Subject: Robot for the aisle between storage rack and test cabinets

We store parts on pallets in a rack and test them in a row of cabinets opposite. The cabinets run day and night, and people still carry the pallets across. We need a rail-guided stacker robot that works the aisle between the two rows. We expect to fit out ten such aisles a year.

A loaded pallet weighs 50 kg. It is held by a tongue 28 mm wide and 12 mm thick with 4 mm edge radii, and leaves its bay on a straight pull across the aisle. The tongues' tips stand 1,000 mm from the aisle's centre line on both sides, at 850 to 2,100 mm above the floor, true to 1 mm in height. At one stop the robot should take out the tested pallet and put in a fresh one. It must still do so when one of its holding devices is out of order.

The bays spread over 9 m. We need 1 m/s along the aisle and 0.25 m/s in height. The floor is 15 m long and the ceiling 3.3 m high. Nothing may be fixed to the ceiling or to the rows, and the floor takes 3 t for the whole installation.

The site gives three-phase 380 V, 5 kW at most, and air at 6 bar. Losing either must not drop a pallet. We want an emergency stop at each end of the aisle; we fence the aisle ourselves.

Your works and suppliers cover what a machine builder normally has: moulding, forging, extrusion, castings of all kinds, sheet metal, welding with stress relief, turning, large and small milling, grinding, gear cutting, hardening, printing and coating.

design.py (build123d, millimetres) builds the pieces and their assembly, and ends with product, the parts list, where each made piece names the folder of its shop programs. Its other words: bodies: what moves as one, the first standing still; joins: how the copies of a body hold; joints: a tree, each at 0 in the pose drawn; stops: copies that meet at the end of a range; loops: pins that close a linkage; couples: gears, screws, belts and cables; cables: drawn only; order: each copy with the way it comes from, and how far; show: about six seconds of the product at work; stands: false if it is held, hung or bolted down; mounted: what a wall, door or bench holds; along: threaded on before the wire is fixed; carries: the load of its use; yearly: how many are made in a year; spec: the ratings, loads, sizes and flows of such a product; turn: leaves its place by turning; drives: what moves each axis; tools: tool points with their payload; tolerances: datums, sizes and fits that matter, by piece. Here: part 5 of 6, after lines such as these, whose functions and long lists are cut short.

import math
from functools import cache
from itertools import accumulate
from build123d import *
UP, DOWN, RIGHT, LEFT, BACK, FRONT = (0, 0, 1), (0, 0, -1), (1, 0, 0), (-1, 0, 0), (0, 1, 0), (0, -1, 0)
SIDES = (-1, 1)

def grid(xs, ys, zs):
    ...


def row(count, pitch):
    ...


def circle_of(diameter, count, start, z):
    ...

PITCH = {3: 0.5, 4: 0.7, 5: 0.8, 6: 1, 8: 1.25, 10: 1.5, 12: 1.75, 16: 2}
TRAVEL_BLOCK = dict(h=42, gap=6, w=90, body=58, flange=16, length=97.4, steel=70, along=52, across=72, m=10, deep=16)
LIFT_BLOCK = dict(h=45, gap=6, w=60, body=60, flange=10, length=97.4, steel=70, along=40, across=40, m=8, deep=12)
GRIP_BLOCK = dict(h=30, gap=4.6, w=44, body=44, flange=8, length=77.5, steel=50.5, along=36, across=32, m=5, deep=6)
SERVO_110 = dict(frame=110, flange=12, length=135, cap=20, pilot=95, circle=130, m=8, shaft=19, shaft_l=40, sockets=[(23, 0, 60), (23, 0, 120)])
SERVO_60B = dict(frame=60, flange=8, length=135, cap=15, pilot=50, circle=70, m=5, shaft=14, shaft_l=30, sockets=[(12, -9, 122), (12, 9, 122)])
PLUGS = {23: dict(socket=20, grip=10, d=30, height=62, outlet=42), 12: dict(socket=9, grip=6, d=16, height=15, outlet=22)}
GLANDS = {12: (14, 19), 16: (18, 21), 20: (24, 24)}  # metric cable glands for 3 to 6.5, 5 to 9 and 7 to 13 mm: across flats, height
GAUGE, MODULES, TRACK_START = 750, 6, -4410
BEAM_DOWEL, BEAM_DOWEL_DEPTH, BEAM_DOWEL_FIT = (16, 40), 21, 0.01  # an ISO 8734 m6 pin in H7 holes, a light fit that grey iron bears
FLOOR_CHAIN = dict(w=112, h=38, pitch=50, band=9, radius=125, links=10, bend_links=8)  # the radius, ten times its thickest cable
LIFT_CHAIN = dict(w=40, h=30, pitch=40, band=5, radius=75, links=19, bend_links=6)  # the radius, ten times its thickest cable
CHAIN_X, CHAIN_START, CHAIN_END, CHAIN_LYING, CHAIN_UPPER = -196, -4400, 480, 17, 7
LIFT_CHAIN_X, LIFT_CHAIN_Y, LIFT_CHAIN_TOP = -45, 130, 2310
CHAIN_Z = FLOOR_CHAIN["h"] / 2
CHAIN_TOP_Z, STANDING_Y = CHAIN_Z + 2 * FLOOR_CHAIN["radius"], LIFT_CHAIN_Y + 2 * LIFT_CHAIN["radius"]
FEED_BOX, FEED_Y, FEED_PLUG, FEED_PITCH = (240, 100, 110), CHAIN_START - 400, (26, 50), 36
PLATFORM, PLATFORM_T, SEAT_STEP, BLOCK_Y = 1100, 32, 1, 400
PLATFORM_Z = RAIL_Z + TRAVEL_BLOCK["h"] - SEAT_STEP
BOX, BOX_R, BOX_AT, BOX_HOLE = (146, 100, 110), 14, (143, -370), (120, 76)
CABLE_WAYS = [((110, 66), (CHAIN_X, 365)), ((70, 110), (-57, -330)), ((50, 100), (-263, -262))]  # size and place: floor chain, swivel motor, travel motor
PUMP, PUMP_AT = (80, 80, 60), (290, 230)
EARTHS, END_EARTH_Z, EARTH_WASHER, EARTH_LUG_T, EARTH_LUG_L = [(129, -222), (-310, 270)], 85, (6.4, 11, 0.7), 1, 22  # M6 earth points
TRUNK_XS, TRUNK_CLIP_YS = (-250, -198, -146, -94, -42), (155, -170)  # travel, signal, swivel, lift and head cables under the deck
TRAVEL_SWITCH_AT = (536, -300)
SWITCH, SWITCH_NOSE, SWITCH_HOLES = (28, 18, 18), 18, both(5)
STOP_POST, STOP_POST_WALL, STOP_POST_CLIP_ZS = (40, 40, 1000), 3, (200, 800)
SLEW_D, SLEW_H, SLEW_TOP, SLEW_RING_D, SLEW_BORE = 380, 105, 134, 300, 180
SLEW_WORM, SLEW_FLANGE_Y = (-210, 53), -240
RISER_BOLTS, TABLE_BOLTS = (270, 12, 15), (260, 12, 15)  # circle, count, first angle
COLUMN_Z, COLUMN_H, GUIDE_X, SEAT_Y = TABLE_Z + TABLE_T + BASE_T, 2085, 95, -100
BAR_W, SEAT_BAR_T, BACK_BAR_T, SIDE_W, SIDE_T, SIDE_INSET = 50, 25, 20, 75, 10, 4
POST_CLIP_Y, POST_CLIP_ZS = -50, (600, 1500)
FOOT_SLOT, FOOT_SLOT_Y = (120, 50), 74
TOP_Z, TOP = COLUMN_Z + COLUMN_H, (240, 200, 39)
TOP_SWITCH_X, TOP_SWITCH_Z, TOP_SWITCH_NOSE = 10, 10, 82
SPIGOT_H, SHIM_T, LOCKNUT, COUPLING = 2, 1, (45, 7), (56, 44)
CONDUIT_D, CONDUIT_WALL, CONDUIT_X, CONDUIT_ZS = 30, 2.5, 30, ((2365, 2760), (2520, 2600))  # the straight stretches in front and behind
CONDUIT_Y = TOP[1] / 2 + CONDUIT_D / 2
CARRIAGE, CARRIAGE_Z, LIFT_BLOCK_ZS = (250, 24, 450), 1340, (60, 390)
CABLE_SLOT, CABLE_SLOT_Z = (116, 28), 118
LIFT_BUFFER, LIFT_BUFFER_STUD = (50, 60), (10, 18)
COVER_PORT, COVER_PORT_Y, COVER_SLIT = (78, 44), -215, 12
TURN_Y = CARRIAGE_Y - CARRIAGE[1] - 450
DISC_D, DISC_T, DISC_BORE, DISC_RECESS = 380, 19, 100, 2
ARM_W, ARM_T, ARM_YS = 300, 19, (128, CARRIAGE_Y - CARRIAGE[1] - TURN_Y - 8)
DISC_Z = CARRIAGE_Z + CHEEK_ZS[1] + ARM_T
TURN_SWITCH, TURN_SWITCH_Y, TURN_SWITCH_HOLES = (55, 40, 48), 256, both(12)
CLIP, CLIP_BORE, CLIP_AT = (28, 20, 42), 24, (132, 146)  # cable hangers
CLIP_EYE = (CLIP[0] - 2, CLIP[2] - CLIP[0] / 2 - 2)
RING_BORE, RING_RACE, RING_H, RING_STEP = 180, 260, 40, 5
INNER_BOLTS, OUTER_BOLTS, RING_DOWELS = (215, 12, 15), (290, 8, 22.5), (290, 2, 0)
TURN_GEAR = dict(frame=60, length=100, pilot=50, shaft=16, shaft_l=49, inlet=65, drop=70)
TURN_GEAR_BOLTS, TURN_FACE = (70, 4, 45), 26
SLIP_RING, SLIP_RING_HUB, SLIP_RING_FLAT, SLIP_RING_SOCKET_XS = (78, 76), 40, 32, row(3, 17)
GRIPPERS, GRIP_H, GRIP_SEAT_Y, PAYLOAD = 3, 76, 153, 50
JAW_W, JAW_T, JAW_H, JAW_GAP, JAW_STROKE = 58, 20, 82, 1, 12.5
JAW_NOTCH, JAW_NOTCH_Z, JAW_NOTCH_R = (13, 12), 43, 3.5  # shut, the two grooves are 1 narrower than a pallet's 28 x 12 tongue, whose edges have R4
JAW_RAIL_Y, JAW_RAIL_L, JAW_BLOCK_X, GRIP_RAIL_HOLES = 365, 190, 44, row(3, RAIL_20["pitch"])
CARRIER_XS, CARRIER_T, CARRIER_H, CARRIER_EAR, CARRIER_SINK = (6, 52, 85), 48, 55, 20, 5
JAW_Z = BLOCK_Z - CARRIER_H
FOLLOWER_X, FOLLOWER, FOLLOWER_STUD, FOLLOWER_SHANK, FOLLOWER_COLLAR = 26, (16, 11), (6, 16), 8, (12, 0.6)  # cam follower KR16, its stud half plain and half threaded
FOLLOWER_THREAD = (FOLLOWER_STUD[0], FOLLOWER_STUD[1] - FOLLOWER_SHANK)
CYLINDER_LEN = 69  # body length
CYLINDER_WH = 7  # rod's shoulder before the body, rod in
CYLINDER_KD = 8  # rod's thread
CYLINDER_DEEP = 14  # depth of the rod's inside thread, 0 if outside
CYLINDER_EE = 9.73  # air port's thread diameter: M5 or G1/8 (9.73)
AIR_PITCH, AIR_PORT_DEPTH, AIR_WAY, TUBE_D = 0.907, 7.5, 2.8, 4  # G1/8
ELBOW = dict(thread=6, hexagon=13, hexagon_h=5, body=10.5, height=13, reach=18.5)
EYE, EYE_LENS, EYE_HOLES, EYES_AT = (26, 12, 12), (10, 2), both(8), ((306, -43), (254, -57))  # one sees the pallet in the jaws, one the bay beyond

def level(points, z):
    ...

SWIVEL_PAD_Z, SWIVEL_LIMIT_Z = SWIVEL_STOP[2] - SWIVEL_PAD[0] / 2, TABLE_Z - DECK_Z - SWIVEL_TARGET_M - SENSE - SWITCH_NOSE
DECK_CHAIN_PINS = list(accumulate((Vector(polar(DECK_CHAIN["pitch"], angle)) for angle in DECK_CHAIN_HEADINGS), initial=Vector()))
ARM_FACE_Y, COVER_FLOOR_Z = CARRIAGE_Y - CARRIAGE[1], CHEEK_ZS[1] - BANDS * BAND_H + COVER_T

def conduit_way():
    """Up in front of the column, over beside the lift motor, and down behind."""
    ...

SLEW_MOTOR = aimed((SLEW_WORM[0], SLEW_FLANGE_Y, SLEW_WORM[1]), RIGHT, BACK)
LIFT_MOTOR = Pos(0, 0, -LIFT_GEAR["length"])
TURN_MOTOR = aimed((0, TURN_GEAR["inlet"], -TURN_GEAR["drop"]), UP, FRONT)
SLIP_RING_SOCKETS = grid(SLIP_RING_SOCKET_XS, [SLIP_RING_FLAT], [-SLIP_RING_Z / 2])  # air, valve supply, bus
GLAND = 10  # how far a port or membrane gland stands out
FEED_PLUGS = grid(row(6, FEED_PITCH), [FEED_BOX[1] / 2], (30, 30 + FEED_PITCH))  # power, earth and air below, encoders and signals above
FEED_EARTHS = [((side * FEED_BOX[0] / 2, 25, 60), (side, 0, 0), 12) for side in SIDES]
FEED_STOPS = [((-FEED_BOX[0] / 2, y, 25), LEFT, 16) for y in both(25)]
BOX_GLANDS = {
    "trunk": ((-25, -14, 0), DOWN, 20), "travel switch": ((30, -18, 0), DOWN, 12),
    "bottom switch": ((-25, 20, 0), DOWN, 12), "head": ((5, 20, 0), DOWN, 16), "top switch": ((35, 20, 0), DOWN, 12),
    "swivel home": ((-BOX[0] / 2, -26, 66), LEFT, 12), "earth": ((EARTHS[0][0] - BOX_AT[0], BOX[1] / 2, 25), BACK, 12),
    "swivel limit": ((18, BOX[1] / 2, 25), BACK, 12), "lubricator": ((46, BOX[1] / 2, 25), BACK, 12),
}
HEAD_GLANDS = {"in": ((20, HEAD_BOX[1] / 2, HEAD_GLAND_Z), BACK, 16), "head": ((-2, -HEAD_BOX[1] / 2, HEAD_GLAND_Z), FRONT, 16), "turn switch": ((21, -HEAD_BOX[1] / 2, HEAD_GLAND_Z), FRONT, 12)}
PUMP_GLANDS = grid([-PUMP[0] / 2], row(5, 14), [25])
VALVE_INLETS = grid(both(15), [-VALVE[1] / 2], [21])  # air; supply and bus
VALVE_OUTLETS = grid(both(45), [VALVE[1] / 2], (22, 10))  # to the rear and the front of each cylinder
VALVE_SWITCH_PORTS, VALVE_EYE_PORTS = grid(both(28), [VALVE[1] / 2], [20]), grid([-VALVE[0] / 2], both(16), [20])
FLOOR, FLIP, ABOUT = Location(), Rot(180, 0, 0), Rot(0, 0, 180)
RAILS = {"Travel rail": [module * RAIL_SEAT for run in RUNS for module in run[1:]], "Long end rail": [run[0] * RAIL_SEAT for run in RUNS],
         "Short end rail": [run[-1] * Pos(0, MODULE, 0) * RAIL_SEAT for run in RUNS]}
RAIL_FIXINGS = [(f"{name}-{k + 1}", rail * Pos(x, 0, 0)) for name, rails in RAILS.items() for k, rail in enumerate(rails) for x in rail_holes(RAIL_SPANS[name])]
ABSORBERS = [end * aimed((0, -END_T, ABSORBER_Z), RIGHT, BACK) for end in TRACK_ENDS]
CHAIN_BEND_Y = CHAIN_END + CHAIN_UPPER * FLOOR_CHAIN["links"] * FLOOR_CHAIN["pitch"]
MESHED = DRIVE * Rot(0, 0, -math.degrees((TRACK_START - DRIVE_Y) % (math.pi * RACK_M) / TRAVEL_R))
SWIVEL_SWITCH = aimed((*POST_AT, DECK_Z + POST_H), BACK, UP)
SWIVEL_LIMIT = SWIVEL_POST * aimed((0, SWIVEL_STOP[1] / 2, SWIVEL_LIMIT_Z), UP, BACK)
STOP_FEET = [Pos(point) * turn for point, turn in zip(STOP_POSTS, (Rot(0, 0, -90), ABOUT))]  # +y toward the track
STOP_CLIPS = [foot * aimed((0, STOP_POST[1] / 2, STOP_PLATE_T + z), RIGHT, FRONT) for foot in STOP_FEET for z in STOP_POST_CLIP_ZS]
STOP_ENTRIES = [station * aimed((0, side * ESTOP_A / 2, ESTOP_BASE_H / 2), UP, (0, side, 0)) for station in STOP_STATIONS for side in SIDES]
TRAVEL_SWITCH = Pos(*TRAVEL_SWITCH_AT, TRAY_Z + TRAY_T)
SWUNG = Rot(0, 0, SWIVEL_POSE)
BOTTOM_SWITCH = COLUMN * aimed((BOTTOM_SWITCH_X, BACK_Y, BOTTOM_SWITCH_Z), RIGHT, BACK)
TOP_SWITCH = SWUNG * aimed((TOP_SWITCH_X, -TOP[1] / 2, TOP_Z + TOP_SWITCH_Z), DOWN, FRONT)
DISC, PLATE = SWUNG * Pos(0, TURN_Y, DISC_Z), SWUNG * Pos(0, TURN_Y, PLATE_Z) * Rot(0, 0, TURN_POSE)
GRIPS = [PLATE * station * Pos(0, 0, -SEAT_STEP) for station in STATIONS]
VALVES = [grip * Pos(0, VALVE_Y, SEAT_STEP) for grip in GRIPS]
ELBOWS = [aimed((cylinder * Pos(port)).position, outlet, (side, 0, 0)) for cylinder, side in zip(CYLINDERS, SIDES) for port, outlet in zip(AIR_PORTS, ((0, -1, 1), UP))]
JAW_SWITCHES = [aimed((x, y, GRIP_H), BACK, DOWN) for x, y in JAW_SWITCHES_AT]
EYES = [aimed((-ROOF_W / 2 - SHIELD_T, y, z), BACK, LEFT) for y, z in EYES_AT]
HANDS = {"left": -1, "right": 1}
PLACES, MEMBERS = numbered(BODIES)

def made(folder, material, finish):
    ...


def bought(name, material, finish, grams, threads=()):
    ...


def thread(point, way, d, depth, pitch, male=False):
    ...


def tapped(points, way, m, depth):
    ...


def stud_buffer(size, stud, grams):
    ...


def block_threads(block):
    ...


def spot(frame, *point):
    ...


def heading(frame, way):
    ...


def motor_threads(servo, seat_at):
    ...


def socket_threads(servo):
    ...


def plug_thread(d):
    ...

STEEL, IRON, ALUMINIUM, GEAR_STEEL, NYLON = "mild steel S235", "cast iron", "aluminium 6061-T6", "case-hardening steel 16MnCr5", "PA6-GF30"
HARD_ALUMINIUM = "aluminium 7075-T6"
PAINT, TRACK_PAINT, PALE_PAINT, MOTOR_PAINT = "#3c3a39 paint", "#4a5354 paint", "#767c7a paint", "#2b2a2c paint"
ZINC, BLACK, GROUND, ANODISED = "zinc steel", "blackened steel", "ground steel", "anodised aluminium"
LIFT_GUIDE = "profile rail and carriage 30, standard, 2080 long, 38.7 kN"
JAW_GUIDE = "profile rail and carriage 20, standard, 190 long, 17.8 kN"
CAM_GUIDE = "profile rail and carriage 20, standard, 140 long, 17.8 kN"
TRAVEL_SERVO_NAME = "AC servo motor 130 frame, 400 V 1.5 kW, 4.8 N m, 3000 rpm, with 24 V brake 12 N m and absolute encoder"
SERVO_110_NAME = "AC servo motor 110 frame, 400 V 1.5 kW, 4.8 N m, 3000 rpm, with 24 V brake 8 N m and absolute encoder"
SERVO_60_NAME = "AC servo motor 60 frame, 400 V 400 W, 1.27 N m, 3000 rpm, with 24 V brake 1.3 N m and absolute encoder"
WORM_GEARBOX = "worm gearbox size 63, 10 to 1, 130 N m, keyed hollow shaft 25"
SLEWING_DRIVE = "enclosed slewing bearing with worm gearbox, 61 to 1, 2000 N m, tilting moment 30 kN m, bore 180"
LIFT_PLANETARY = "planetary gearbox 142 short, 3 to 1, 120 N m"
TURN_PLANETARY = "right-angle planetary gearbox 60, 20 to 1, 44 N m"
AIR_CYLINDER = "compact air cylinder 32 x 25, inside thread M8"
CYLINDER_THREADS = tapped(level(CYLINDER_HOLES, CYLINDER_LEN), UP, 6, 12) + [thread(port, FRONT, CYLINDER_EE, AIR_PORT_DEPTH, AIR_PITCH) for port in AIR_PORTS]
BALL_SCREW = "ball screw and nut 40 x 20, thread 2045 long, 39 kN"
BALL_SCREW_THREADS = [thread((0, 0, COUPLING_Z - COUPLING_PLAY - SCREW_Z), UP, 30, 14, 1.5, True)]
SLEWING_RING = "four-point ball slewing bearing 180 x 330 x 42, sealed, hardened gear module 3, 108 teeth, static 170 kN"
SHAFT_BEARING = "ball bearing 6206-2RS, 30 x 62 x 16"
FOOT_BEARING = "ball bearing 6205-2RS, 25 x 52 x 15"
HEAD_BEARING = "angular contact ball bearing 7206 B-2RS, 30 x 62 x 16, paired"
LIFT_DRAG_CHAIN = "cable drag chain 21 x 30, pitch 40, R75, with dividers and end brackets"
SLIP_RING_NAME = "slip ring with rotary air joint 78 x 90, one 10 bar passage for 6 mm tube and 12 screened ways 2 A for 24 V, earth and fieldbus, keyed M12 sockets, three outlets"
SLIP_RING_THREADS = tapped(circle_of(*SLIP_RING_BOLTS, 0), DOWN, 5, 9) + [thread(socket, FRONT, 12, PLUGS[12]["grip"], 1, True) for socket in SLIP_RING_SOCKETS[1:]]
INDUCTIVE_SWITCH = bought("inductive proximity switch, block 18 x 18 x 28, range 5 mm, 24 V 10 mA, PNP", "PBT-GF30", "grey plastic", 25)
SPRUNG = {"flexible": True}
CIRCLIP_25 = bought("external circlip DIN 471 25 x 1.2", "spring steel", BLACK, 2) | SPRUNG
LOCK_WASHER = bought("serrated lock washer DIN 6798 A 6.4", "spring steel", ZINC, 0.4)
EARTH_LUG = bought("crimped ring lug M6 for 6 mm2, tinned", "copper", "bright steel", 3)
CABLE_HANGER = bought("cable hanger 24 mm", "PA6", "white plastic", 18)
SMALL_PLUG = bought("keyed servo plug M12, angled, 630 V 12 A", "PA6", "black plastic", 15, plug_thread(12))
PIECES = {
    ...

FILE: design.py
    "Swivel gearbox": bought(SLEWING_DRIVE, "ductile iron", "#1d2422 paint", 24000, tapped(circle_of(*RISER_BOLTS, 0), DOWN, 12, 24) + motor_threads(SERVO_110, SLEW_MOTOR)),
    "Riser screw": {"bought": "ISO4762 M12x100", "finish": BLACK},
    "Swivel motor": bought(SERVO_110_NAME, "aluminium A380", MOTOR_PAINT, 4400, socket_threads(SERVO_110)),
    "Swivel motor screw": {"bought": "ISO4762 M8x25", "finish": BLACK},
    "Straight plug": bought("keyed servo plug M23, straight, 630 V 30 A", "zinc", "#39402c paint", 130, plug_thread(23)),
    "Guard post": made("guard_post", STEEL, BLACK),
    "Guard post screw": {"bought": "ISO4762 M8x45", "finish": BLACK},
    "Pinion guard": made("pinion_guard", STEEL, PAINT),
    "Pinion guard screw with thread lock": {"bought": "ISO4762 M8x16", "finish": BLACK},
    "Deck chain": bought("cable drag chain 21 x 30, pitch 30, R55, 15 links, with three side mounting ears", NYLON, "black plastic", 230),
    "Deck chain screw": {"bought": "ISO4762 M5x12", "finish": BLACK},
    "Switch post": made("switch_post", STEEL, ZINC),
    "Switch post screw": {"bought": "ISO4762 M8x45", "finish": BLACK},
    "Swivel stop": made("swivel_stop", STEEL, PAINT),
    "Swivel stop screw": {"bought": "ISO4762 M12x55", "finish": BLACK},
    "Swivel buffer": bought("polyurethane block buffer 35 x 22 x 30, 90 Shore A, on a steel plate with two holes", "TPU", "black rubber", 80),
    "Swivel buffer screw": {"bought": "ISO4762 M6x16", "finish": BLACK},
    "Platform switch": INDUCTIVE_SWITCH,
    "Platform switch screw": {"bought": "ISO4762 M3x22", "finish": BLACK},
    "Junction box": bought("stainless terminal box 146 x 100 x 110, 24 V 10 A terminals, earth bar, bus input module, nine glands", "stainless steel 304", "stainless steel", 1800),
    "Grease pump": bought("automatic lubricator 24 V 5 W, 250 ml", NYLON, "grey plastic", 900),
    "Trunk hanger": CABLE_HANGER,
    "Trunk hanger screw with thread lock": {"bought": "ISO4762 M5x12", "finish": BLACK},
    "Deck screw": {"bought": "ISO4762 M5x12", "finish": BLACK},
    "Deck earth lock washer": LOCK_WASHER,
    "Deck earth lug": EARTH_LUG,
    "Deck earth screw": {"bought": "ISO4762 M6x10", "finish": BLACK},
    "Pinion shaft": made("pinion_shaft", "alloy steel 42CrMo4", BLACK),
    "Travel pinion": made("travel_pinion", GEAR_STEEL, BLACK),
    "Shaft key": bought("parallel key DIN 6885 A 8 x 7 x 40", "steel C45", "bright steel", 17),
    "Pinion circlip": CIRCLIP_25,
    "Bearing circlip": bought("external circlip DIN 471 30 x 1.5", "spring steel", BLACK, 3) | SPRUNG,
    "Shaft bearing inner ring": bought(SHAFT_BEARING, "bearing steel", GROUND, 70),
    "Travel gearbox output": bought(WORM_GEARBOX, "phosphor bronze", "grey steel", 1700),
    "Shaft washer": bought("shaft end washer 8.4 x 35 x 3", "steel C45", ZINC, 21),
    "Shaft end screw with thread lock": {"bought": "ISO4762 M8x20", "finish": BLACK},
    "Travel motor rotor": bought(TRAVEL_SERVO_NAME, "steel C45", "bright steel", 2200),
    "Travel gearbox input": bought(WORM_GEARBOX, GEAR_STEEL, GROUND, 500),
    "Swivel motor rotor": bought(SERVO_110_NAME, "steel C45", "bright steel", 1400),
    "Swivel gearbox input": bought(SLEWING_DRIVE, GEAR_STEEL, GROUND, 3500),
    "Swivel bearing ring": bought(SLEWING_DRIVE, "alloy steel 42CrMo4", BLACK, 30000, tapped(circle_of(*TABLE_BOLTS, SLEW_TOP), UP, 12, 24)),
    "Swivel table": made("swivel_table", STEEL, "grey paint"),
    "Table screw": {"bought": "ISO4762 M12x30", "finish": BLACK},
    "Column dowel": {"bought": "ISO2338 12x40"},
    "Swivel stop dog": made("swivel_dog", STEEL, "grey paint"),
    "Swivel dog screw": {"bought": "ISO4762 M12x30", "finish": BLACK},
    "Swivel target screw with thread lock": {"bought": "ISO4762 M8x16", "finish": BLACK},
    "Home flag": made("home_flag", STEEL, PAINT),
    "Home flag screw with thread lock": {"bought": "ISO4762 M5x12", "finish": BLACK},
    "Column foot": made("column_foot", STEEL, PAINT),
    "Column screw": {"bought": "ISO4762 M16x60", "finish": BLACK},
    "Seat bar": made("seat_bar", STEEL, PAINT),
    "Back bar": made("back_bar", STEEL, PAINT),
    "Post side": made("post_side", STEEL, PAINT),
    "Post rib": made("post_rib", STEEL, PAINT),
    "Wing": made("wing", STEEL, PAINT),
    "Back stay": made("back_stay", STEEL, PAINT),
    "Chain lug": made("chain_lug", STEEL, PAINT),
    "Chain guide": made("chain_guide", STEEL, PAINT),
    "Lift rail": bought(LIFT_GUIDE, "bearing steel", GROUND, 9300),
    "Lift rail screw": {"bought": "ISO4762 M8x30", "finish": BLACK},
    "Foot bearing cup": made("foot_bearing_cup", STEEL, ZINC),
    "Cup screw": {"bought": "ISO4762 M6x20", "finish": BLACK},
    "Foot bearing outer ring": bought(FOOT_BEARING, "bearing steel", GROUND, 85),
    "Top dowel": {"bought": "ISO2338 8x40"},
    "Top plate": made("top_plate", STEEL, PAINT),
    "Top plate screw": {"bought": "ISO4762 M10x60", "finish": BLACK},
    "Head bearing outer ring": bought(HEAD_BEARING, "bearing steel", GROUND, 130),
    "Bearing shim": bought("peelable shim ring 52 x 62 x 1, fitted at assembly", "steel DC01", "bright steel", 7),
    "Motor housing": made("motor_housing", ALUMINIUM, PAINT),
    "Window plug": bought("push-in sealing plug for a 42 mm hole", "rubber", "black rubber", 6),
    "Lift gearbox": bought(LIFT_PLANETARY, "aluminium 6061-T6", PAINT, 4200, motor_threads(SERVO_110, LIFT_MOTOR)),
    "Lift gearbox screw": {"bought": "ISO4762 M10x140", "finish": BLACK},
    "Lift motor": bought(SERVO_110_NAME, "aluminium A380", MOTOR_PAINT, 4400, socket_threads(SERVO_110)),
    "Lift motor screw": {"bought": "ISO4762 M8x25", "finish": BLACK},
    "Lift plug": bought("keyed servo plug M23, angled, 630 V 30 A", "zinc", MOTOR_PAINT, 160, plug_thread(23)),
    "Conduit": bought("flexible protective hose 30 x 25, white, 960 long", "TPE", "white plastic", 230),
    "Conduit saddle": made("conduit_saddle", ALUMINIUM, ANODISED),
    "Saddle screw": {"bought": "ISO4762 M5x45", "finish": BLACK},
    "Cable tie": bought("cable tie 4.8 x 750", "PA6", "white plastic", 5) | SPRUNG,
    "Bottom limit switch": INDUCTIVE_SWITCH,
    "Top limit switch": bought("inductive proximity switch, block 18 x 18 x 92, 24 V 10 mA, PNP", "PBT-GF30", "#cfc8b8 plastic", 60),
    "Lift switch screw": {"bought": "ISO4762 M3x25", "finish": BLACK},
    "Post hanger": CABLE_HANGER,
    "Post hanger screw": {"bought": "ISO4762 M5x12", "finish": BLACK},
    "Standing chain": bought(LIFT_DRAG_CHAIN, NYLON, "dark grey plastic", 700),
    "Standing chain end": bought(LIFT_DRAG_CHAIN, NYLON, "dark grey plastic", 17),
    "Standing chain screw": {"bought": "ISO7380 M5x10", "finish": BLACK},
    "Ball screw": bought(BALL_SCREW, "bearing steel", BLACK, 19500, BALL_SCREW_THREADS),
    "Foot bearing inner ring": bought(FOOT_BEARING, "bearing steel", GROUND, 45),
    "Foot circlip": CIRCLIP_25,
    "Head bearing inner ring": bought(HEAD_BEARING, "bearing steel", GROUND, 70),
    "Locknut": bought("self-locking bearing locknut M30 x 1.5", "steel C45", BLACK, 45, [thread((0, 0, LOCKNUT[1]), UP, 30, LOCKNUT[1], 1.5)]),
    "Coupling": bought("disc coupling 56 x 44, 50 N m, steel clamp hubs with M6 screws, bore 22 H7 with keyway 6 and bore 25 H7 with keyway 8", "steel C45", BLACK, 620),
    "Lift gearbox output": bought(LIFT_PLANETARY, GEAR_STEEL, GROUND, 1150),
    "Lift motor rotor": bought(SERVO_110_NAME, "steel C45", "bright steel", 1400),
    "Lift gearbox input": bought(LIFT_PLANETARY, GEAR_STEEL, GROUND, 220),
    "Lift block": bought(LIFT_GUIDE, "bearing steel", GROUND, 880, block_threads(LIFT_BLOCK)),
    "Carriage plate": made("carriage_plate", STEEL, PALE_PAINT),
    "Lift block screw": {"bought": "ISO4762 M8x25", "finish": BLACK},
    "Arm cheek": made("arm_cheek", STEEL, PALE_PAINT),
    "Buffer lug": made("buffer_lug", STEEL, PALE_PAINT),
    "Lift buffer": stud_buffer(LIFT_BUFFER, LIFT_BUFFER_STUD, 180),
    "Nut housing": made("nut_housing", STEEL, BLACK),
    "Nut housing screw": {"bought": "ISO4762 M10x45", "finish": BLACK},
    "Ball nut": bought(BALL_SCREW, "bearing steel", "grey steel", 1470),
    "Nut flange screw": {"bought": "ISO4762 M8x30", "finish": BLACK},
    "Chain angle": made("chain_angle", STEEL, PAINT),
    "Head junction box": bought("terminal box 64 x 50 x 45, eight 24 V 10 A terminals, three glands", "aluminium A380", "grey paint", 220),
    "Carriage box screw": {"bought": "ISO4762 M5x12", "finish": BLACK},
    "Rising chain": bought(LIFT_DRAG_CHAIN, NYLON, "dark grey plastic", 350),
    "Lift chain bend": bought(LIFT_DRAG_CHAIN, NYLON, "dark grey plastic", 90),
    "Rising chain end": bought(LIFT_DRAG_CHAIN, NYLON, "dark grey plastic", 17),
    "Rising chain screw": {"bought": "ISO7380 M5x10", "finish": BLACK},
    "Arm plate": made("arm_plate", STEEL, PAINT),
    "Fixed plate": made("fixed_plate", STEEL, PAINT),
    "Fixed plate screw with thread lock": {"bought": "ISO4762 M10x25", "finish": BLACK},
    "Arm screw": {"bought": "ISO4762 M8x25", "finish": BLACK},
    "Arm cover": made("arm_cover", "aluminium A356", "polished aluminium"),
    "Cover grommet": bought("rubber edge grommet strip for a 5 mm wall, 205 long, butted at the slit", "rubber", "black rubber", 6),
    "Cover screw with thread lock": {"bought": "ISO4762 M5x25", "finish": BLACK},
    "Slewing bearing inner ring": bought(SLEWING_RING, "alloy steel 42CrMo4", BLACK, 8200, tapped(circle_of(*INNER_BOLTS, -DISC_RECESS), DOWN, 10, 22)),
    "Inner ring screw": {"bought": "ISO4762 M10x35", "finish": BLACK},
    "Gear guard": made("gear_guard", STEEL, "#5b6068 paint"),
    "Gear guard screw with thread lock": {"bought": "ISO7380 M5x10", "finish": ZINC},
    "Hub cap": made("hub_cap", ALUMINIUM, PAINT),
    "Hub cap screw": {"bought": "ISO4762 M5x25", "finish": BLACK},
    "Slip ring stator": bought(SLIP_RING_NAME, ALUMINIUM, ANODISED, 480, SLIP_RING_THREADS),
    "Slip ring screw with thread lock": {"bought": "ISO7380 M5x10", "finish": BLACK},
    "Slip ring plug": bought("keyed servo plug M12, straight, 630 V 12 A", "PA6", "black plastic", 12, plug_thread(12)),
    "Turn gearbox": bought(TURN_PLANETARY, "aluminium 6061-T6", ANODISED, 1300, tapped(circle_of(*TURN_GEAR_BOLTS, 0), UP, 5, 13) + motor_threads(SERVO_60B, TURN_MOTOR)),
    "Turn gearbox screw": {"bought": "ISO4762 M5x25", "finish": BLACK},
    "Turn motor": bought(SERVO_60_NAME, "aluminium A380", MOTOR_PAINT, 1300, socket_threads(SERVO_60B)),
    "Turn motor screw": {"bought": "ISO4762 M5x16", "finish": BLACK},
    "Turn plug": SMALL_PLUG,
    "Turn reference switch": bought("inductive proximity switch for all metals, block 55 x 40 x 60, 24 V 10 mA, PNP", "PBT-GF30", "#3d78c0 plastic", 180),
    "Turn switch screw": {"bought": "ISO4762 M5x65", "finish": BLACK},
    "Arm hanger": CABLE_HANGER,
    "Arm hanger screw": {"bought": "ISO4762 M5x12", "finish": BLACK},
    "Turn gearbox output": bought(TURN_PLANETARY, GEAR_STEEL, GROUND, 620, tapped([(0, 0, TURN_GEAR["shaft_l"])], UP, 5, 13)),
    "Turn pinion": made("turn_pinion", GEAR_STEEL, BLACK),
    "Turn pinion washer": bought("shaft end washer 5.3 x 25 x 2", "steel C45", ZINC, 7),
    "Turn pinion screw with thread lock": {"bought": "ISO4762 M5x12", "finish": BLACK},
    "Turn motor rotor": bought(SERVO_60_NAME, "steel C45", "bright steel", 450),
    "Turn gearbox input": bought(TURN_PLANETARY, GEAR_STEEL, GROUND, 120),
    "Slewing bearing gear ring": bought(SLEWING_RING, "alloy steel 42CrMo4", BLACK, 7000, tapped(circle_of(*OUTER_BOLTS, RING_H), UP, 8, 18)),
    "Ring dowel": {"bought": "ISO2338 8x24"},
    "Turning plate": made("turning_plate", ALUMINIUM, ANODISED),
    "Gear ring screw with thread lock": {"bought": "ISO4762 M8x20", "finish": BLACK},
    "Slip ring rotor": bought(SLIP_RING_NAME, "stainless steel 304", "stainless steel", 320),
    "Torque arm screw with thread lock": {"bought": "ISO4762 M4x10", "finish": BLACK},
    "Valve unit": bought("fieldbus valve unit IP67, 5/2 double solenoid valve 24 V 1 W with pilot check valves, press-and-turn hand valve that cuts off the air and vents all outlets, exhaust throttles, twin 4 mm outlets and four sensor inputs", "PBT-GF30", "grey plastic", 350),
    "Valve unit screw": {"bought": "ISO4762 M5x16", "finish": BLACK},
    "Gripper flank": made("gripper_flank", ALUMINIUM, "#3a3f4c paint"),
    "Flank screw with thread lock": {"bought": "ISO4762 M8x45", "finish": BLACK},
    "Gripper plate": made("gripper_plate", ALUMINIUM, ANODISED),
    "Gripper plate screw with thread lock": {"bought": "ISO4762 M6x20", "finish": BLACK},
    "Jaw rail": bought(JAW_GUIDE, "bearing steel", GROUND, 420),
    "Cam rail": bought(CAM_GUIDE, "bearing steel", GROUND, 310),
    "Gripper rail screw": {"bought": "ISO4762 M5x20", "finish": BLACK},
    "Cylinder mount": made("cylinder_mount", ALUMINIUM, ANODISED),
    "Mount screw with thread lock": {"bought": "ISO4762 M6x30", "finish": BLACK},
    "Grip cylinder": bought(AIR_CYLINDER, ALUMINIUM, ANODISED, 294, CYLINDER_THREADS),
    "Cylinder screw with thread lock": {"bought": "ISO4762 M6x20", "finish": BLACK},
    "Air elbow": bought("push-in elbow with one-way flow control G1/8, tube 4", "PBT-GF30", "black plastic", 9, [thread((0, 0, 0), UP, CYLINDER_EE, ELBOW["thread"], AIR_PITCH, True)]),
    "Jaw switch": bought("inductive proximity switch, side sensing, block 18 x 18 x 28, 24 V 10 mA, PNP", "PBT-GF30", "grey plastic", 25),
    "Jaw switch screw": {"bought": "ISO4762 M3x25", "finish": BLACK},
    "Sensor plate": made("sensor_plate", ALUMINIUM, ANODISED),
    "Sensor plate screw with thread lock": {"bought": "ISO4762 M4x16", "finish": ZINC},
    "Load sensor": bought("miniature photoelectric diffuse sensor with background suppression, 24 V 25 mA, PNP", "PBT-GF30", "black plastic", 8),
    "Load sensor screw": {"bought": "ISO4762 M3x16", "finish": BLACK},
    "Cam block": bought(CAM_GUIDE, "bearing steel", "#5a2228 paint", 300, block_threads(GRIP_BLOCK)),
    "Cam post": made("cam_post", ALUMINIUM, ANODISED),
    "Cam plate": made("cam_plate", "alloy steel 42CrMo4", BLACK),
    "Cam plate screw with thread lock": {"bought": "ISO4762 M5x65", "finish": BLACK},
    "Rod yoke": made("rod_yoke", HARD_ALUMINIUM, ANODISED),
    "Yoke screw with thread lock": {"bought": "ISO4762 M6x20", "finish": BLACK},
    "Piston rod": bought(AIR_CYLINDER, "stainless steel 304", GROUND, 52, tapped([(0, 0, CYLINDER_LEN + CYLINDER_WH)], UP, CYLINDER_KD, CYLINDER_DEEP)),
    "Rod screw with thread lock": {"bought": "ISO4762 M8x30", "finish": BLACK},
    "Jaw block": bought(JAW_GUIDE, "bearing steel", "#5a2228 paint", 300, block_threads(GRIP_BLOCK)),
    "Jaw carrier": made("jaw_carrier", HARD_ALUMINIUM, ANODISED),
    "Carrier screw with thread lock": {"bought": "ISO4762 M5x55", "finish": BLACK},
    "Carrier ear screw with thread lock": {"bought": "ISO4762 M5x25", "finish": BLACK},
    "Cam follower": bought("cam follower KR16 PP, sealed needle roller 16 x 11 on an M6 stud, 3.1 kN", "bearing steel", GROUND, 19, [thread((0, 0, -FOLLOWER_SHANK), UP, *FOLLOWER_THREAD, PITCH[6], True)]),
    "Jaw": made("jaw", HARD_ALUMINIUM, ANODISED),
    "Jaw screw with thread lock": {"bought": "ISO4762 M6x60", "finish": BLACK},
}


def every(*names):
    """All copies of these pieces; a name with its number stands for itself."""
    return [copy for name in names for copy in ([f"{name}-{k + 1}" for k in range(len(PLACES[name]))] if name in PLACES else [name])]


def paired(first, second, how):
    """Joins the copies of first, in equal runs, to those of second."""
    firsts, seconds = every(*first), every(*second)
    return [[copy, seconds[k * len(seconds) // len(firsts)], how] for k, copy in enumerate(firsts)]


BEAMS = ("Beam", "Rack beam")

# All welds are MAG fillets. Column and carriage are welded, stress-relieved at 600 C and then machined as wholes;
# their programs are written piece by piece, and only those of the posts list the furnace
JOINS = [
    *paired(["Clamp block"], ["Floor plate"], "weld"),
    *[[cap, rail, "press"] for cap, (rail, _) in zip(every("Rail cap"), RAIL_FIXINGS)],
    *paired(["Beam dowel"], [beam for run in BEAMS for beam in every(run)[:-1]], "press"),
    *paired(["Stop post"], ["Stop post foot"], "weld"), *paired(["Stop post"], ["Stop post shelf"], "weld"),
    *paired(["Entry seal"], ["Emergency stop base"], "snap"),
    *paired(["Seat bar", "Back bar", "Post side", "Wing", "Back stay"], ["Column foot"], "weld"),
    *[join for bar in ("Seat bar", "Back bar") for join in paired([f"Post side-{k}" for k in (1, 3, 2, 4)], [bar], "weld")],
    *paired(["Post rib"], ["Post side-1", "Post side-2"], "weld"),
    *paired(["Wing"], ["Seat bar"], "weld"), *paired(["Back stay"], ["Back bar"], "weld"),
    *paired(["Chain lug"], ["Back stay-1"], "weld"), *paired(["Chain lug"], ["Chain guide"], "weld"),
    *paired(["Arm cheek", "Buffer lug"], ["Carriage plate"], "weld"),
    *paired(["Column dowel"], ["Swivel table"], "press"), *paired(["Top dowel"], ["Back bar"], "press"),
    ["Window plug-1", "Motor housing-1", "press"],
    *paired(["Ring dowel"], ["Slewing bearing gear ring"], "press"),
    ["Shaft bearing inner ring-1", "Pinion shaft-1", "press"], ["Foot bearing inner ring-1", "Ball screw-1", "press"],
    *paired(["Conduit saddle"], ["Conduit"], "clamp"), ["Cable tie-1", "Conduit-1", "tie"],
    ["Coupling-1", "Ball screw-1", "clamp"], ["Coupling-1", "Lift gearbox output-1", "clamp"],
]


def put(names, way=UP, travel=80, frame=FLOOR):
    return [{"put": every(*names.split(", ")), "from": heading(frame, way), "travel": travel}]


def fit(*names, travel=None):
    """Screws, plugs and the like go in along their own z; one step for each direction."""
    steps = []
    for name in names:
        ways = {}
        for copy in every(*name.split(", ")):
            piece, _, number = copy.rpartition("-")
            way = tuple(round(v, 6) + 0.0 for v in heading(PLACES[piece][int(number) - 1], UP))
            ways.setdefault(way, []).append(copy)
        length = travel or int(PIECES[piece]["bought"].split("x")[-1]) + 14
        steps += [{"put": group, "from": list(way), "travel": length} for way, group in ways.items()]
    return steps


def aside(name, first, steps, way=UP, travel=150, frame=FLOOR):
    """A group that is built on the bench and then brought in."""
    return [{"group": name, "steps": [{"put": every(*first.split(", "))}, *sum(steps, [])]}, {"put": ["@" + name], "from": heading(frame, way), "travel": travel}]


def lay_beams():
    """Each is lowered onto the floor plates and pushed onto the dowel of the one before it."""
    steps, dowels = [], iter(every("Beam dowel"))
    for run in BEAMS:
        for beam, place in zip(every(run), PLACES[run]):
            steps.append({"put": [beam], "path": [heading(place, (0, BEAM_DOWEL[1], 0)), [0, 0, 150]]})
            steps += put(next(dowels), BACK, frame=place) if beam != every(run)[-1] else []
    return steps


def build_gripper(k):
    """Built on the bench from its top plate on, then set into its seat in the turning plate."""
    grip = GRIPS[k]

    def own(*names, half=slice(None)):
        return ", ".join(copy for name in names for count in [len(PLACES[name]) // GRIPPERS] for copy in every(name)[k * count:(k + 1) * count][half])

    def screws(*names, travel=None):
        return fit(*[own(name) for name in names], travel=travel)

    def from_sides(name):
        return put(own(name, half=slice(1)), LEFT, 100, grip) + put(own(name, half=slice(1, 2)), RIGHT, 100, grip)

    return aside(f"gripper {k + 1}", own("Gripper plate"), [
        put(own("Jaw rail", "Cam rail", "Jaw switch"), DOWN), screws("Gripper rail screw", "Jaw switch screw"), from_sides("Jaw block"), put(own("Cam block"), FRONT, 120, grip),
        put(own("Jaw carrier"), DOWN), screws("Carrier screw with thread lock", "Carrier ear screw with thread lock"), screws("Cam follower", travel=30),
        put(own("Jaw"), BACK, 30, grip), screws("Jaw screw with thread lock"), put(own("Cam post"), DOWN),
        aside(f"cam {k + 1}", own("Cam plate"), [put(own("Rod yoke"), DOWN), screws("Yoke screw with thread lock")], DOWN), screws("Cam plate screw with thread lock"),
        put(own("Gripper flank"), DOWN, 160), screws("Gripper plate screw with thread lock"),
        aside(f"cylinders {k + 1}", own("Cylinder mount"), [put(own("Grip cylinder", "Piston rod"), BACK, frame=grip), screws("Cylinder screw with thread lock")], BACK, 170, grip),
        screws("Mount screw with thread lock", "Rod screw with thread lock"), screws("Air elbow", travel=15),
        put(own("Sensor plate"), LEFT, 30, grip), screws("Sensor plate screw with thread lock"), put(own("Load sensor"), LEFT, 30, grip), screws("Load sensor screw"),
    ]) + screws("Flank screw with thread lock")


ORDER = sum([
    [{"put": every("Floor plate", "Joint plate", "Limit flag-1", "Limit flag-3", "Feed connector box", "Stop post foot")}], put("Limit flag-2, Limit flag-4"),
    put("Clamp block"), put("Stop post"), put("Stop post shelf"),
    lay_beams(), fit("Jack screw"), put("Beam clamp, Low clamp"), put("Clamp washer"), fit("Clamp screw", "Low clamp screw"), *[put(length, RIGHT) for length in every("Travel rack")], fit("Rack screw"),
    *[put(length) for length in every(*RAILS)], fit("Travel rail screw"), put("Rail cap", travel=10),
    put("Travel block", FRONT, 5000), put("End plate"), fit("End plate screw"),
    *[put(buffer, DOWN, 140, place) for buffer, place in zip(every("Track buffer"), ABSORBERS)], fit("Track buffer screw"),
    put("Emergency stop base"), fit("Stop station screw"), fit("Entry seal", travel=15), put("Emergency stop lid, Emergency stop collar, Emergency stop button"),
    *[put(hanger, DOWN, 30, place) for hanger, place in zip(every("Stop post hanger"), STOP_CLIPS)], fit("Stop post hanger screw"),
    fit("Track earth lock washer", "Track earth lug", travel=15), fit("Track earth screw"),
    put("Trough side", travel=200), put("Fixed chain end, Lying chain", travel=200),
    aside("platform", "Platform", [
        put("Deck chain"), fit("Deck chain screw"), put("Riser"), put("Swivel gearbox, Swivel gearbox input, Swivel bearing ring"), fit("Riser screw"),
        put("Swivel motor, Swivel motor rotor", FRONT), fit("Swivel motor screw"),
        put("Drive plate"), put("Drive plate washer"), fit("Drive plate screw"), put("Quill", travel=100),
        aside("pinion shaft", "Pinion shaft", [put("Shaft bearing inner ring, Shaft bearing outer ring", DOWN, 130), put("Bearing circlip", DOWN, 110), put("Shaft key", RIGHT, 20, MESHED)], travel=220),
        put("Travel pinion", DOWN), put("Pinion circlip", DOWN, 10),
        aside("travel drive", "Travel gearbox, Travel gearbox input, Travel gearbox output", [put("Travel motor, Travel motor rotor", LEFT), fit("Travel motor screw")]),
        fit("Travel gearbox screw"), put("Shaft washer"), fit("Shaft end screw with thread lock"), fit("Straight plug", travel=20),
        put("Switch post, Swivel stop"), fit("Switch post screw", "Swivel stop screw"), put("Trunk hanger", DOWN), fit("Trunk hanger screw with thread lock"),
        put("Guard post", DOWN), fit("Guard post screw"),
        aside("pinion guard", "Pinion guard", [put("Platform switch-1"), fit("Platform switch screw-1", "Platform switch screw-2")], DOWN), fit("Pinion guard screw with thread lock"),
    ], travel=250),
    fit("Travel block screw"), put("Chain pedestal"), put("Floor chain bend, Upper chain, Moving chain end", travel=300), fit("Chain end screw"),
    fit("Swivel buffer", "Platform switch-3", travel=30), fit("Swivel buffer screw", "Platform switch screw-5", "Platform switch screw-6"),
    put("Platform switch-2"), fit("Platform switch screw-3", "Platform switch screw-4"),
    put("Junction box, Grease pump"), fit("Deck screw"), fit("Deck earth lock washer", "Deck earth lug", travel=15), fit("Deck earth screw"),
    aside("swivel table", "Swivel table", [put("Swivel stop dog", DOWN), fit("Swivel dog screw", "Swivel target screw with thread lock")]),
    fit("Table screw"), put("Column dowel"), put("Home flag"), fit("Home flag screw with thread lock"),
    aside("column", "Column foot", [
        *[aside(f"post {k}", f"Post side-{k}", [put(f"Seat bar-{k}", FRONT, frame=SWUNG), put(f"Back bar-{k}", BACK, frame=SWUNG),
                                                put(", ".join(f"Post rib-{3 * k - n}" for n in range(3)), way, frame=SWUNG), put(f"Post side-{k + 2}", way, frame=SWUNG)]) for k, way in ((1, LEFT), (2, RIGHT))],
        put("Wing"), put("Back stay"), put("Chain lug", BACK, 200, SWUNG), put("Chain guide", BACK, frame=SWUNG),
    ]),
    fit("Column screw"), put("Lift rail", FRONT, frame=SWUNG), fit("Lift rail screw"), put("Lift block", travel=1300),
    put("Foot bearing cup"), fit("Cup screw"),
    aside("ball screw", "Ball screw, Ball nut", [
        put("Nut housing", travel=1300), fit("Nut flange screw"), fit("Lift buffer-1", travel=30),
        put("Foot bearing inner ring, Foot bearing outer ring", DOWN, 30), put("Foot circlip", DOWN, 10),
        put("Chain angle, Head junction box"), fit("Carriage box screw"),
    ], travel=2150),
    put("Top dowel"), put("Top plate"), fit("Top plate screw"),
    *[put(f"Head bearing inner ring-{k}, Head bearing outer ring-{k}") for k in (1, 2)], put("Locknut"), put("Bearing shim"), put("Motor housing"), put("Coupling"),
    put("Lift gearbox, Lift gearbox input, Lift gearbox output"), fit("Lift gearbox screw"), fit("Window plug", travel=20),
    put("Lift motor, Lift motor rotor"), fit("Lift motor screw"), fit("Lift plug", travel=20),
    put("Conduit", travel=550), put("Conduit saddle-1", FRONT, frame=SWUNG), put("Conduit saddle-2", BACK, frame=SWUNG), fit("Saddle screw"), [{"put": every("Cable tie"), "in_place": "tied"}],
    put("Bottom limit switch", BACK, 30, SWUNG), put("Top limit switch", FRONT, 30, SWUNG), fit("Lift switch screw"),
    put("Post hanger-1, Post hanger-2", LEFT, 200, SWUNG), put("Post hanger-3, Post hanger-4", RIGHT, 200, SWUNG), fit("Post hanger screw"),
    put("Standing chain end, Standing chain, Lift chain bend, Rising chain, Rising chain end", travel=2000), fit("Standing chain screw", "Rising chain screw"),
    aside("carriage", "Carriage plate", [put("Arm cheek", FRONT, frame=SWUNG), put("Buffer lug", BACK, frame=SWUNG), fit("Lift buffer-2", travel=30)], FRONT, frame=SWUNG),
    fit("Lift block screw", "Nut housing screw"),
    aside("rotary unit", "Fixed plate", [
        put("Arm plate", DOWN), fit("Fixed plate screw with thread lock"),
        aside("turn drive", "Turn gearbox, Turn gearbox input, Turn gearbox output", [put("Turn motor, Turn motor rotor", BACK, frame=SWUNG), fit("Turn motor screw"), fit("Turn plug", travel=15)], DOWN),
        fit("Turn gearbox screw"), aside("slewing bearing", "Slewing bearing inner ring, Slewing bearing gear ring", [put("Ring dowel")]), fit("Inner ring screw"),
        put("Turn pinion"), put("Turn pinion washer"), fit("Turn pinion screw with thread lock"), put("Hub cap", DOWN), fit("Hub cap screw"),
        put("Gear guard"), fit("Gear guard screw with thread lock"), put("Turn reference switch", RIGHT, frame=SWUNG), fit("Turn switch screw"), put("Arm hanger", DOWN), fit("Arm hanger screw"),
    ]),
    fit("Arm screw"), put("Arm cover", DOWN, 150), fit("Cover screw with thread lock"), put("Cover grommet", DOWN, 20),
    put("Turning plate"), fit("Gear ring screw with thread lock"),
    put("Slip ring stator, Slip ring rotor", travel=100), fit("Slip ring screw with thread lock", "Torque arm screw with thread lock"),
    [{"put": every("Slip ring plug"), "path": [heading(SWUNG, (0, 44, 0)), [0, 0, -40]]}],
    put("Valve unit"), fit("Valve unit screw"), *[build_gripper(k) for k in range(GRIPPERS)],
], [])


def via(body, frame, *corners, radius=0):
    return [(body, Vector(spot(frame, *corner)), radius) for corner in corners]


def bends(way, usual):
    """The direction of each leg, and each corner's radius and half angle's tangent; a bend is as wide as its legs allow, up to its own radius or the usual one."""
    _, corners, asked = zip(*way)
    legs = [b - a for a, b in zip(corners, corners[1:])]
    turns = [0, *[math.tan(math.radians(a.get_angle(b)) / 2) for a, b in zip(legs, legs[1:])], 0]
    room = [leg.length / max(a + b, 1e-6) for leg, a, b in zip(legs, turns, turns[1:])]
    return [leg.normalized() for leg in legs], [0, *[min(radius or usual, a, b) for radius, a, b in zip(asked[1:], room, room[1:])], 0], turns


def cable(d, finish, *stretches):
    way = sum(stretches, [])
    legs, radii, turns = bends(way, 8 * d)
    through = []
    for (body, corner, _), before, after, radius, turn in zip(way, legs[:1] + legs, legs + legs[-1:], radii, turns):
        through += [(body, corner - before * radius * turn, before), (body, corner + after * radius * turn, after)]
    through = [a for a, b in zip(through, through[1:]) if (a[1] - b[1]).length > 0.5] + through[-1:]
    return {"d": d, "finish": finish, "through": [[body, list(point), list(leg)] for body, point, leg in through]}


def beside(way, across, up):
    """One cable of a bundle that starts along y: it keeps its place through every bend."""
    legs, radii, turns = bends(way, BUNDLE_R)
    offset, corners = Vector(across, 0, up), []
    for (body, corner, _), before, after, radius, turn in zip(way, legs[:1] + legs, legs + legs[-1:], radii, turns):
        offset -= before * offset.dot(before + after) / before.dot(before + after)
        corners.append((body, corner + offset, radius + offset.dot(before) / turn if turn > 1e-3 else 0))
    return corners


def gland(body, frame, point, way, straight, height=GLAND):
    """Out of a gland, and straight on."""
    return via(body, frame, *[tuple(Vector(point) + Vector(way) * out) for out in (height, height + straight)])


def out_of(body, box, entry, straight):
    point, way, m = entry
    return gland(body, PLACES[box][0], point, way, straight, GLANDS[m][1])


def into_plug(body, name, number, size, straight):
    plug, place = PLUGS[size], PLACES[name][number]
    if "straight" in PIECES[name]["bought"]:
        return via(body, place, *[(0, 0, plug["height"] + 0.42 * plug["d"] + out) for out in (straight, 0)])
    return via(body, place, *[(plug["outlet"] + out, 0, plug["height"]) for out in (straight, 0)])


def floor(*corners):
    return via("track", FLOOR, *corners)


def deck(*corners):
    return via("platform", FLOOR, *corners)


def mast(*corners):
    return via("column", SWUNG, *corners)


def arm(*corners):
    return via("carriage", DISC, *corners)


def from_box(name, straight):
    return out_of("platform", "Junction box", BOX_GLANDS[name], straight)


def from_head_box(name, straight):
    return out_of("carriage", "Head junction box", HEAD_GLANDS[name], straight)


def into_lug(body, lug, straight):
    return via(body, lug, (EARTH_LUG_L + straight, 0, 3.5), (EARTH_LUG_L, 0, 3.5))


SHEATH, PALE, GREEN, SAG_Z, LOOP_Z, BUNDLE_R = "black rubber", "light grey plastic", "green plastic", 128, 75, 90
SWITCH_TAIL = (SWITCH_NOSE - SWITCH[0], 0, SWITCH[2] / 2)
HUNG_Z, HANGER_X, HANGER_Y = PLATFORM_Z - CLIP_EYE[1], GUIDE_X + BAR_W / 2 - SIDE_INSET + CLIP_EYE[1], POST_CLIP_Y + CLIP_EYE[0]
EYELET_X, EYELET_Z, PORT_Y = CLIP_AT[0] + CLIP_EYE[0], -ARM_T - CLIP_EYE[1], ARM_FACE_Y + COVER_PORT_Y - TURN_Y
SLOT_Z = CARRIAGE_Z + CABLE_SLOT_Z - DISC_Z
LANES = ("travel", "signal", "swivel", "lift", "head")  # between the floor chain's dividers
# Each cable from the feed box, in the order of its plugs: lane, and place in the lane's bundle (across, up)
FEEDS = {"travel power": ("travel", 0, -4.5), "travel encoder": ("travel", 0, 6.5), "earth": ("signal", 0, -6), "signal": ("signal", 0, 3),
         "swivel power": ("swivel", 0, -4.5), "swivel encoder": ("swivel", 0, 6.5), "lift power": ("lift", 0, -4.5), "lift encoder": ("lift", 0, 6.5),
         "air": ("head", -4, -4), "valve supply": ("head", -4, 4), "turn power": ("head", 4, -4), "turn encoder": ("head", 4, 4)}


def floor_chain(lane):
    """Through the chain, down through the deck, and into the first hanger."""
    k, radius, drop = LANES.index(lane), FLOOR_CHAIN["radius"], CABLE_WAYS[0][1][1]
    x = CHAIN_X + row(len(LANES), 18)[k]
    chain = floor((x, CHAIN_START - 80, CHAIN_Z), (x, CHAIN_START, CHAIN_Z)) + via("platform", FLOOR, *grid([x], [CHAIN_BEND_Y + radius], (CHAIN_Z, CHAIN_TOP_Z)), radius=radius)
    return chain + deck((x, drop, CHAIN_TOP_Z)), deck((x, drop, HUNG_Z), (x, 280, HUNG_Z), (TRUNK_XS[k], TRUNK_CLIP_YS[0] + 55, HUNG_Z))


def fed(name, *onward):
    """From its plug on the feed box along the way of its bundle; with no way onward, only to the chain's end."""
    lane, across, up = FEEDS[name]
    chain, under_deck = floor_chain(lane)
    plug = gland("track", PLACES["Feed connector box"][0], FEED_PLUGS[list(FEEDS).index(name)], BACK, 40, FEED_PLUG[1])
    return plug + beside(sum(onward, chain + under_deck) if onward else chain, across, up)


def hung(lane, y):
    return deck((TRUNK_XS[LANES.index(lane)], y, HUNG_Z))


def up_the_swivel(x, y=FOOT_SLOT_Y):
    """From a loop under the platform through the swivel's bore and the column's foot: half a metre of cable takes the twist."""
    return deck((x, -50, LOOP_Z), (x, -50, 230)) + mast((x, y, 385))


def from_box_up(name, x, y=FOOT_SLOT_Y):
    return from_box(name, 60) + deck((BOX_AT[0] + BOX_GLANDS[name][0][0], -200, SAG_Z)) + up_the_swivel(x, y)


def up_the_chain(x, lane):
    """From the column's foot through the lift chain to the top of the nut housing."""
    radius, low, lane = LIFT_CHAIN["radius"], COLUMN_Z + 75, LIFT_CHAIN_X + lane
    return (mast((x, FOOT_SLOT_Y, low), (lane, STANDING_Y, low)) + via("carriage", SWUNG, *grid([lane], (STANDING_Y, LIFT_CHAIN_Y), [LIFT_CHAIN_TOP + radius]), radius=radius)
            + via("carriage", SWUNG, (lane, LIFT_CHAIN_Y, DISC_Z + SLOT_Z), radius=50))


def up_the_post(x, top):
    """Aside from the carriage's way, through the slot of a back stay and the two hangers."""
    side = math.copysign(1, x)
    return mast((x, FOOT_SLOT_Y, 485), *[(side * out, FOOT_SLOT_Y, z) for out, z in ((85, 560), (85, 640), (HANGER_X, 790))], *grid([side * HANGER_X], [HANGER_Y], (960, top)))


def out_of_arm(side, x, y):
    """Through the carriage's slot, past the turn motor and down to the cover's port."""
    return arm((side * (x + 32), 480, SLOT_Z), (side * (x + 32), 400, SLOT_Z), (side * (x + 32), 300, -112), (side * x, PORT_Y + y, -112))


def head_loop(side, x, y, sag, socket):
    """The loop that lets the cover come down, through a hanger toward a socket of the slip ring."""
    loop, eye, across = PORT_Y + y, side * (EYELET_X - y / 2), 113 + y / 2
    return (out_of_arm(side, x, y)
            + arm((side * x, loop, 15 - sag), (side * 95, loop, -sag - 5), (eye, loop, 65 - sag), (eye, loop, EYELET_Z))
            + via("carriage", DISC, (eye, across, EYELET_Z), radius=25) + arm((SLIP_RING_SOCKET_XS[socket], across, -20)))


def gripper_lines(grip, valve):
    """Air and bus from the slip ring to a valve unit, and from there four tubes to the cylinders and four leads to the sensors."""
    def way(*corners):
        return via("head", grip, *corners)

    def into_valve(port, facing_way, straight=25):
        return gland("head", valve, port, facing_way, straight)[::-1]

    lines = [cable(6, finish, way(*grid([side * 6], [12], (0, SEAT_STEP + port[2]))), into_valve(port, FRONT, 15)) for side, port, finish in zip(SIDES, VALVE_INLETS, (PALE, SHEATH))]
    for elbow, port, (straight, y) in zip(ELBOWS, VALVE_OUTLETS, 2 * [(48, 298), (36, 301)]):
        start = via("head", grip * elbow, *grid((ELBOW["reach"], straight), [0], [ELBOW["height"]]))
        lines.append(cable(TUBE_D, PALE, start, way((port[0], y, SEAT_STEP + port[2])), into_valve(port, BACK)))
    for switch, port in zip(JAW_SWITCHES, VALVE_SWITCH_PORTS):
        lines.append(cable(4, SHEATH, via("head", grip * switch, SWITCH_TAIL), way((switch.position.X, 215, GRIP_H - SWITCH_TAIL[2])), into_valve(port, BACK)))
    for eye, port, y in zip(EYES, VALVE_EYE_PORTS, (228, 220)):
        x, z = eye.position.X - EYE[2] / 2, eye.position.Z
        lines.append(cable(3, SHEATH, via("head", grip * eye, (-EYE[0] / 2, 0, EYE[2] / 2)), way((x, y, z), (x, y, y - 200)), into_valve(port, LEFT, 31)))
    return lines


def through_conduit():
    """From its rear end to its front end."""
    way = conduit_way()
    return mast(*[tuple(way.position_at(1 - k / 32)) for k in range(33)])


def grease_line(k, side, end):
    """From the lubricator down through the platform's window to the inner side of one travel block."""
    drop, y, z = 118 + 14 * k, 285 + 12 * k, PLATFORM_Z - 4
    run = [(side * 285, y, z), (side * 285, end * BLOCK_Y, 152), (side * (GAUGE - TRAVEL_BLOCK["body"]) / 2, end * BLOCK_Y, 152)]
    return cable(4, PALE, gland("platform", PLACES["Grease pump"][0], PUMP_GLANDS[k + 1], LEFT, PUMP_AT[0] - PUMP[0] / 2 - GLAND - drop), deck((drop, y, 230), (drop, y, z), *run))


def to_stop_post(k, *on_floor):
    x, y = CLIP_EYE[0], STOP_POST[1] / 2 + CLIP_EYE[1]
    return cable(6, SHEATH, out_of("track", "Feed connector box", FEED_STOPS[k], 40), floor(*level(on_floor, 3)),
                 via("track", STOP_FEET[k], (x, 200, 3), (x, y, 14), (x, y, 880), (0, 84, 960)), gland("track", STOP_ENTRIES[2 * k + 1], (0, 0, 0), UP, 40)[::-1])


DECK_CHAIN_WAY = [(0, 45, 0), *map(tuple, DECK_CHAIN_PINS), tuple(DECK_CHAIN_PINS[-1] + Vector(0, 90))]
TRAVEL_WAY = (hung("travel", -215) + via("platform", Pos(PLACES["Deck chain"][0].position), *DECK_CHAIN_WAY, radius=55)
              + deck((45, -285, 335), (120, -330, 428), (290, -320, 440), (385, -100, 420), (385, 0, 390)))
LIFT_WAY = hung("lift", 115) + up_the_swivel(-32) + up_the_post(-32, TOP_Z + 20)
HEAD_WAY = hung("head", 115) + up_the_swivel(-10) + up_the_chain(-10, -5) + arm((LIFT_CHAIN_X - 5, 560, SLOT_Z))

# Supplies, all from the floor cabinet (left out), which holds the main switch, the controller, four servo drives with safe torque off, the safety relay and the air service unit:
#   380 V three-phase, 5 kVA in all, behind a 16 A breaker; 24 V for the four brakes (2.7 A), fused at 5 A; 24 V for inputs, sensors and the lubricator, fused at 2 A;
#   24 V for the three valves (0.15 A), fused at 1 A; filtered air at 6 bar.
# Every motor has a screened power and brake cable and a screened encoder cable of its own, for chains and torsion, uncut from the feed box's plugs:
#   travel, swivel and lift: a 1.5 kW drive each, 4.5 A, 13.5 A peak, brake output 0.8 A; 12 mm (4 x 1.5 + 2 x 0.75 mm2) and 8 mm, to the motor's plugs;
#   turn: a 400 W drive, 1.4 A, 4.2 A peak, brake output 0.3 A; two of 7 mm (power 4 x 0.5 + 2 x 0.25 mm2).
# Signal trunk, 10 mm (24 V and fieldbus), to the bus module in the platform's box: travel switch, swivel home and limit switches, both lift switches, lubricator.
#   From there a 7 mm bus cable to the carriage's box, where a spare core takes the turn switch, and through the slip ring to the three valve units on the head.
# Grippers: a 6 mm air hose and the valves' 7 mm supply cable run from the feed box through both chains and the slip ring to the valve units.
#   Each unit feeds its gripper's two cylinders through four 4 mm tubes, and reads its two jaw switches and two load sensors.
#   Without power a valve stays as it is, and without air its check valves keep the jaws shut.
#   The hand valve on each unit cuts off its air and vents its two cylinders, to free a pallet that stands in a bay.
# Interlocks: full travel speed only with the swivel at home; jaws open only at a bay or when empty; a loaded gripper never turns past the column.
# Earth: 6 mm2 from the feed box to each beam and, through the chain, to the platform, and from there to its box; column, carriage, slip ring and head by their cables' earth cores.
# Emergency stop: a station at each end of the aisle, outside the robot's reach, and one in the cabinet's door, two channels in series to the safety relay;
#   the drives brake to a stand, then their torque goes off, the four brakes close and the valves lose their supply.
# Racks, pinions, ball screw and grippers run open: the site must fence the aisle, with its gate in the same circuit.
#   The gate's locking switch comes with the cabinet; it unlocks only when the robot stands still, but always opens from inside.
# The lubricator feeds the four travel blocks; racks, ball nut, slewing rings and the other blocks are greased by hand.
CABLES = [
    # earth wires, stop stations, signal trunk
    cable(5, GREEN, out_of("track", "Feed connector box", FEED_EARTHS[0], 35), into_lug("track", PLACES["Track earth lug"][0], 35)),
    cable(5, GREEN, out_of("track", "Feed connector box", FEED_EARTHS[1], 35), floor((40, -4700, 3), (250, -4490, 3)), into_lug("track", PLACES["Track earth lug"][1], 35)),
    cable(5, GREEN, fed("earth"), into_lug("platform", PLACES["Deck earth lug"][1], 35)),
    cable(5, GREEN, from_box("earth", 15), into_lug("platform", PLACES["Deck earth lug"][0], 15)),
    to_stop_post(0, (-500, -4800)),
    to_stop_post(1, (-570, -4650), (-570, 7700)),
    cable(10, SHEATH, fed("signal", hung("signal", -440), deck((0, -440, HUNG_Z + 15))), deck((60, -420, SAG_Z)), from_box("trunk", 58)[::-1]),
    # swivel, travel and lift motors
    *[cable(d, SHEATH, fed(name, hung("swivel", SLEW_FLANGE_Y - socket[2]), deck((-30, SLEW_FLANGE_Y - socket[2], HUNG_Z))), into_plug("platform", "Straight plug", k, 23, 41))
      for k, d, name, socket in zip((2, 3), (12, 8), ("swivel power", "swivel encoder"), SERVO_110["sockets"])],
    cable(12, SHEATH, fed("travel power", TRAVEL_WAY), deck((382, 85, 365)), into_plug("platform", "Straight plug", 0, 23, 100)),
    cable(8, SHEATH, fed("travel encoder", TRAVEL_WAY), deck((395, 105, 340)), into_plug("platform", "Straight plug", 1, 23, 125)),
    cable(12, SHEATH, fed("lift power", LIFT_WAY), into_plug("column", "Lift plug", 0, 23, 60)),
    cable(8, SHEATH, fed("lift encoder", LIFT_WAY), mast((-134, -29, 2590), (-95, 0, 2640), (-100, 50, 2710), (-100, 50, 2905)), into_plug("column", "Lift plug", 1, 23, 28)),
    # swivel home and limit switches, travel switch, lubricator and its four lines
    cable(4, SHEATH, from_box("swivel home", 30), via("platform", SWIVEL_SWITCH, (-30, 0, -35), (-30, 0, SWITCH_TAIL[2]), SWITCH_TAIL)),
    cable(4, SHEATH, from_box("swivel limit", 50), deck((174, -150, 214), (174, 150, 214)), via("platform", SWIVEL_LIMIT, *grid([4 - SWIVEL_LIMIT_Z], (90, 0), [SWITCH_TAIL[2]]), SWITCH_TAIL)),
    cable(4, SHEATH, from_box("travel switch", 30), deck((300, -350, 172), (300, -250, 174), (485, -250, 174), (485, TRAVEL_SWITCH_AT[1], 67)), via("platform", TRAVEL_SWITCH, SWITCH_TAIL)),
    cable(5, SHEATH, from_box("lubricator", 50), deck((189, -150, 214), (189, 120, 214)), gland("platform", PLACES["Grease pump"][0], PUMP_GLANDS[0], LEFT, 45)[::-1]),
    *[grease_line(k, x, y) for k, (x, y) in enumerate(((1, -1), (-1, -1), (-1, 1), (1, 1)))],
    # top and bottom switches, bus cable to the carriage
    cable(5, SHEATH, from_box_up("top switch", 36), up_the_post(36, 2300), mast((HANGER_X, 60, 2390), (CONDUIT_X, CONDUIT_Y, 2450)), through_conduit(),
          mast((-CONDUIT_X, -CONDUIT_Y, 2335)), via("column", TOP_SWITCH, *grid((215, TOP_SWITCH_NOSE), [0], [SWITCH_TAIL[2]]))),
    cable(4, SHEATH, from_box_up("bottom switch", 8, 53), mast((8, 53, 478), (-88, 53, 478)), via("column", BOTTOM_SWITCH, (-6.5, 0, 40), (-6.5, 0, SWITCH[2]))),
    cable(7, SHEATH, from_box_up("head", 20), up_the_chain(20, 10), from_head_box("in", 60)[::-1]),
    # turn motor and turn switch; air, valve supply and bus cable up to the slip ring, and on from it
    *[cable(7, SHEATH, fed(name, HEAD_WAY), arm((x, 510, SLOT_Z + z)), into_plug("carriage", "Turn plug", k, 12, 25))
      for k, (name, x, z) in enumerate((("turn encoder", -28, -3), ("turn power", -38, 6)))],
    cable(5, PALE, from_head_box("turn switch", 8), out_of_arm(1, 20, 8), arm((20, PORT_Y + 8, -160), (150, TURN_SWITCH_Y, -165), (215, TURN_SWITCH_Y, -135)),
          gland("carriage", PLACES["Turn reference switch"][0], (TURN_SWITCH[0] / 2, 0, -TURN_SWITCH[2]), DOWN, 20)[::-1]),
    cable(6, PALE, fed("air", HEAD_WAY), head_loop(-1, 20, -8, 195, 0), gland("carriage", PLACES["Slip ring stator"][0], SLIP_RING_SOCKETS[0], BACK, 35, PLUGS[12]["grip"])[::-1]),
    cable(7, PALE, fed("valve supply", HEAD_WAY), arm((-48, 520, SLOT_Z - 5)), head_loop(-1, 8, 8, 180, 1), into_plug("carriage", "Slip ring plug", 0, 12, 15)),
    cable(7, PALE, from_head_box("head", 10), head_loop(1, 6, -8, 185, 2)[1:], into_plug("carriage", "Slip ring plug", 1, 12, 15)),
    *[line for grip, valve in zip(GRIPS, VALVES) for line in gripper_lines(grip, valve)],
]


def joint(name, kind, carrier, moves, frame, way=UP, span=None):
    return {"name": name, "type": kind, "on": carrier, "moves": moves, "at": list(frame.position), "axis": heading(frame, way), **({"range": list(span)} if span else {})}


def geared(follows, drive, ratio, between, unit=False):
    return {"follows": follows, "drive": drive, "ratio": ratio, "between": every(*between), **({"unit": True} if unit else {})}


JAWS = [(k, f"{hand} jaw {k}", grip, side) for k, grip in enumerate(GRIPS, 1) for hand, side in HANDS.items()]
GRIP_POINT = (0, JAW_RAIL_Y + (CARRIER_T + JAW_T) / 2, JAW_Z + JAW_NOTCH_Z + JAW_NOTCH[1] / 2)

product = {
    "name": "Rail-guided stacker handling robot",
    "yearly": 10,
    "pieces": PIECES,
    # Each drag chain is one chain that rolls link by link; here its runs are rigid and go with the bodies that hold their ends
    "bodies": MEMBERS,
    "joins": JOINS,
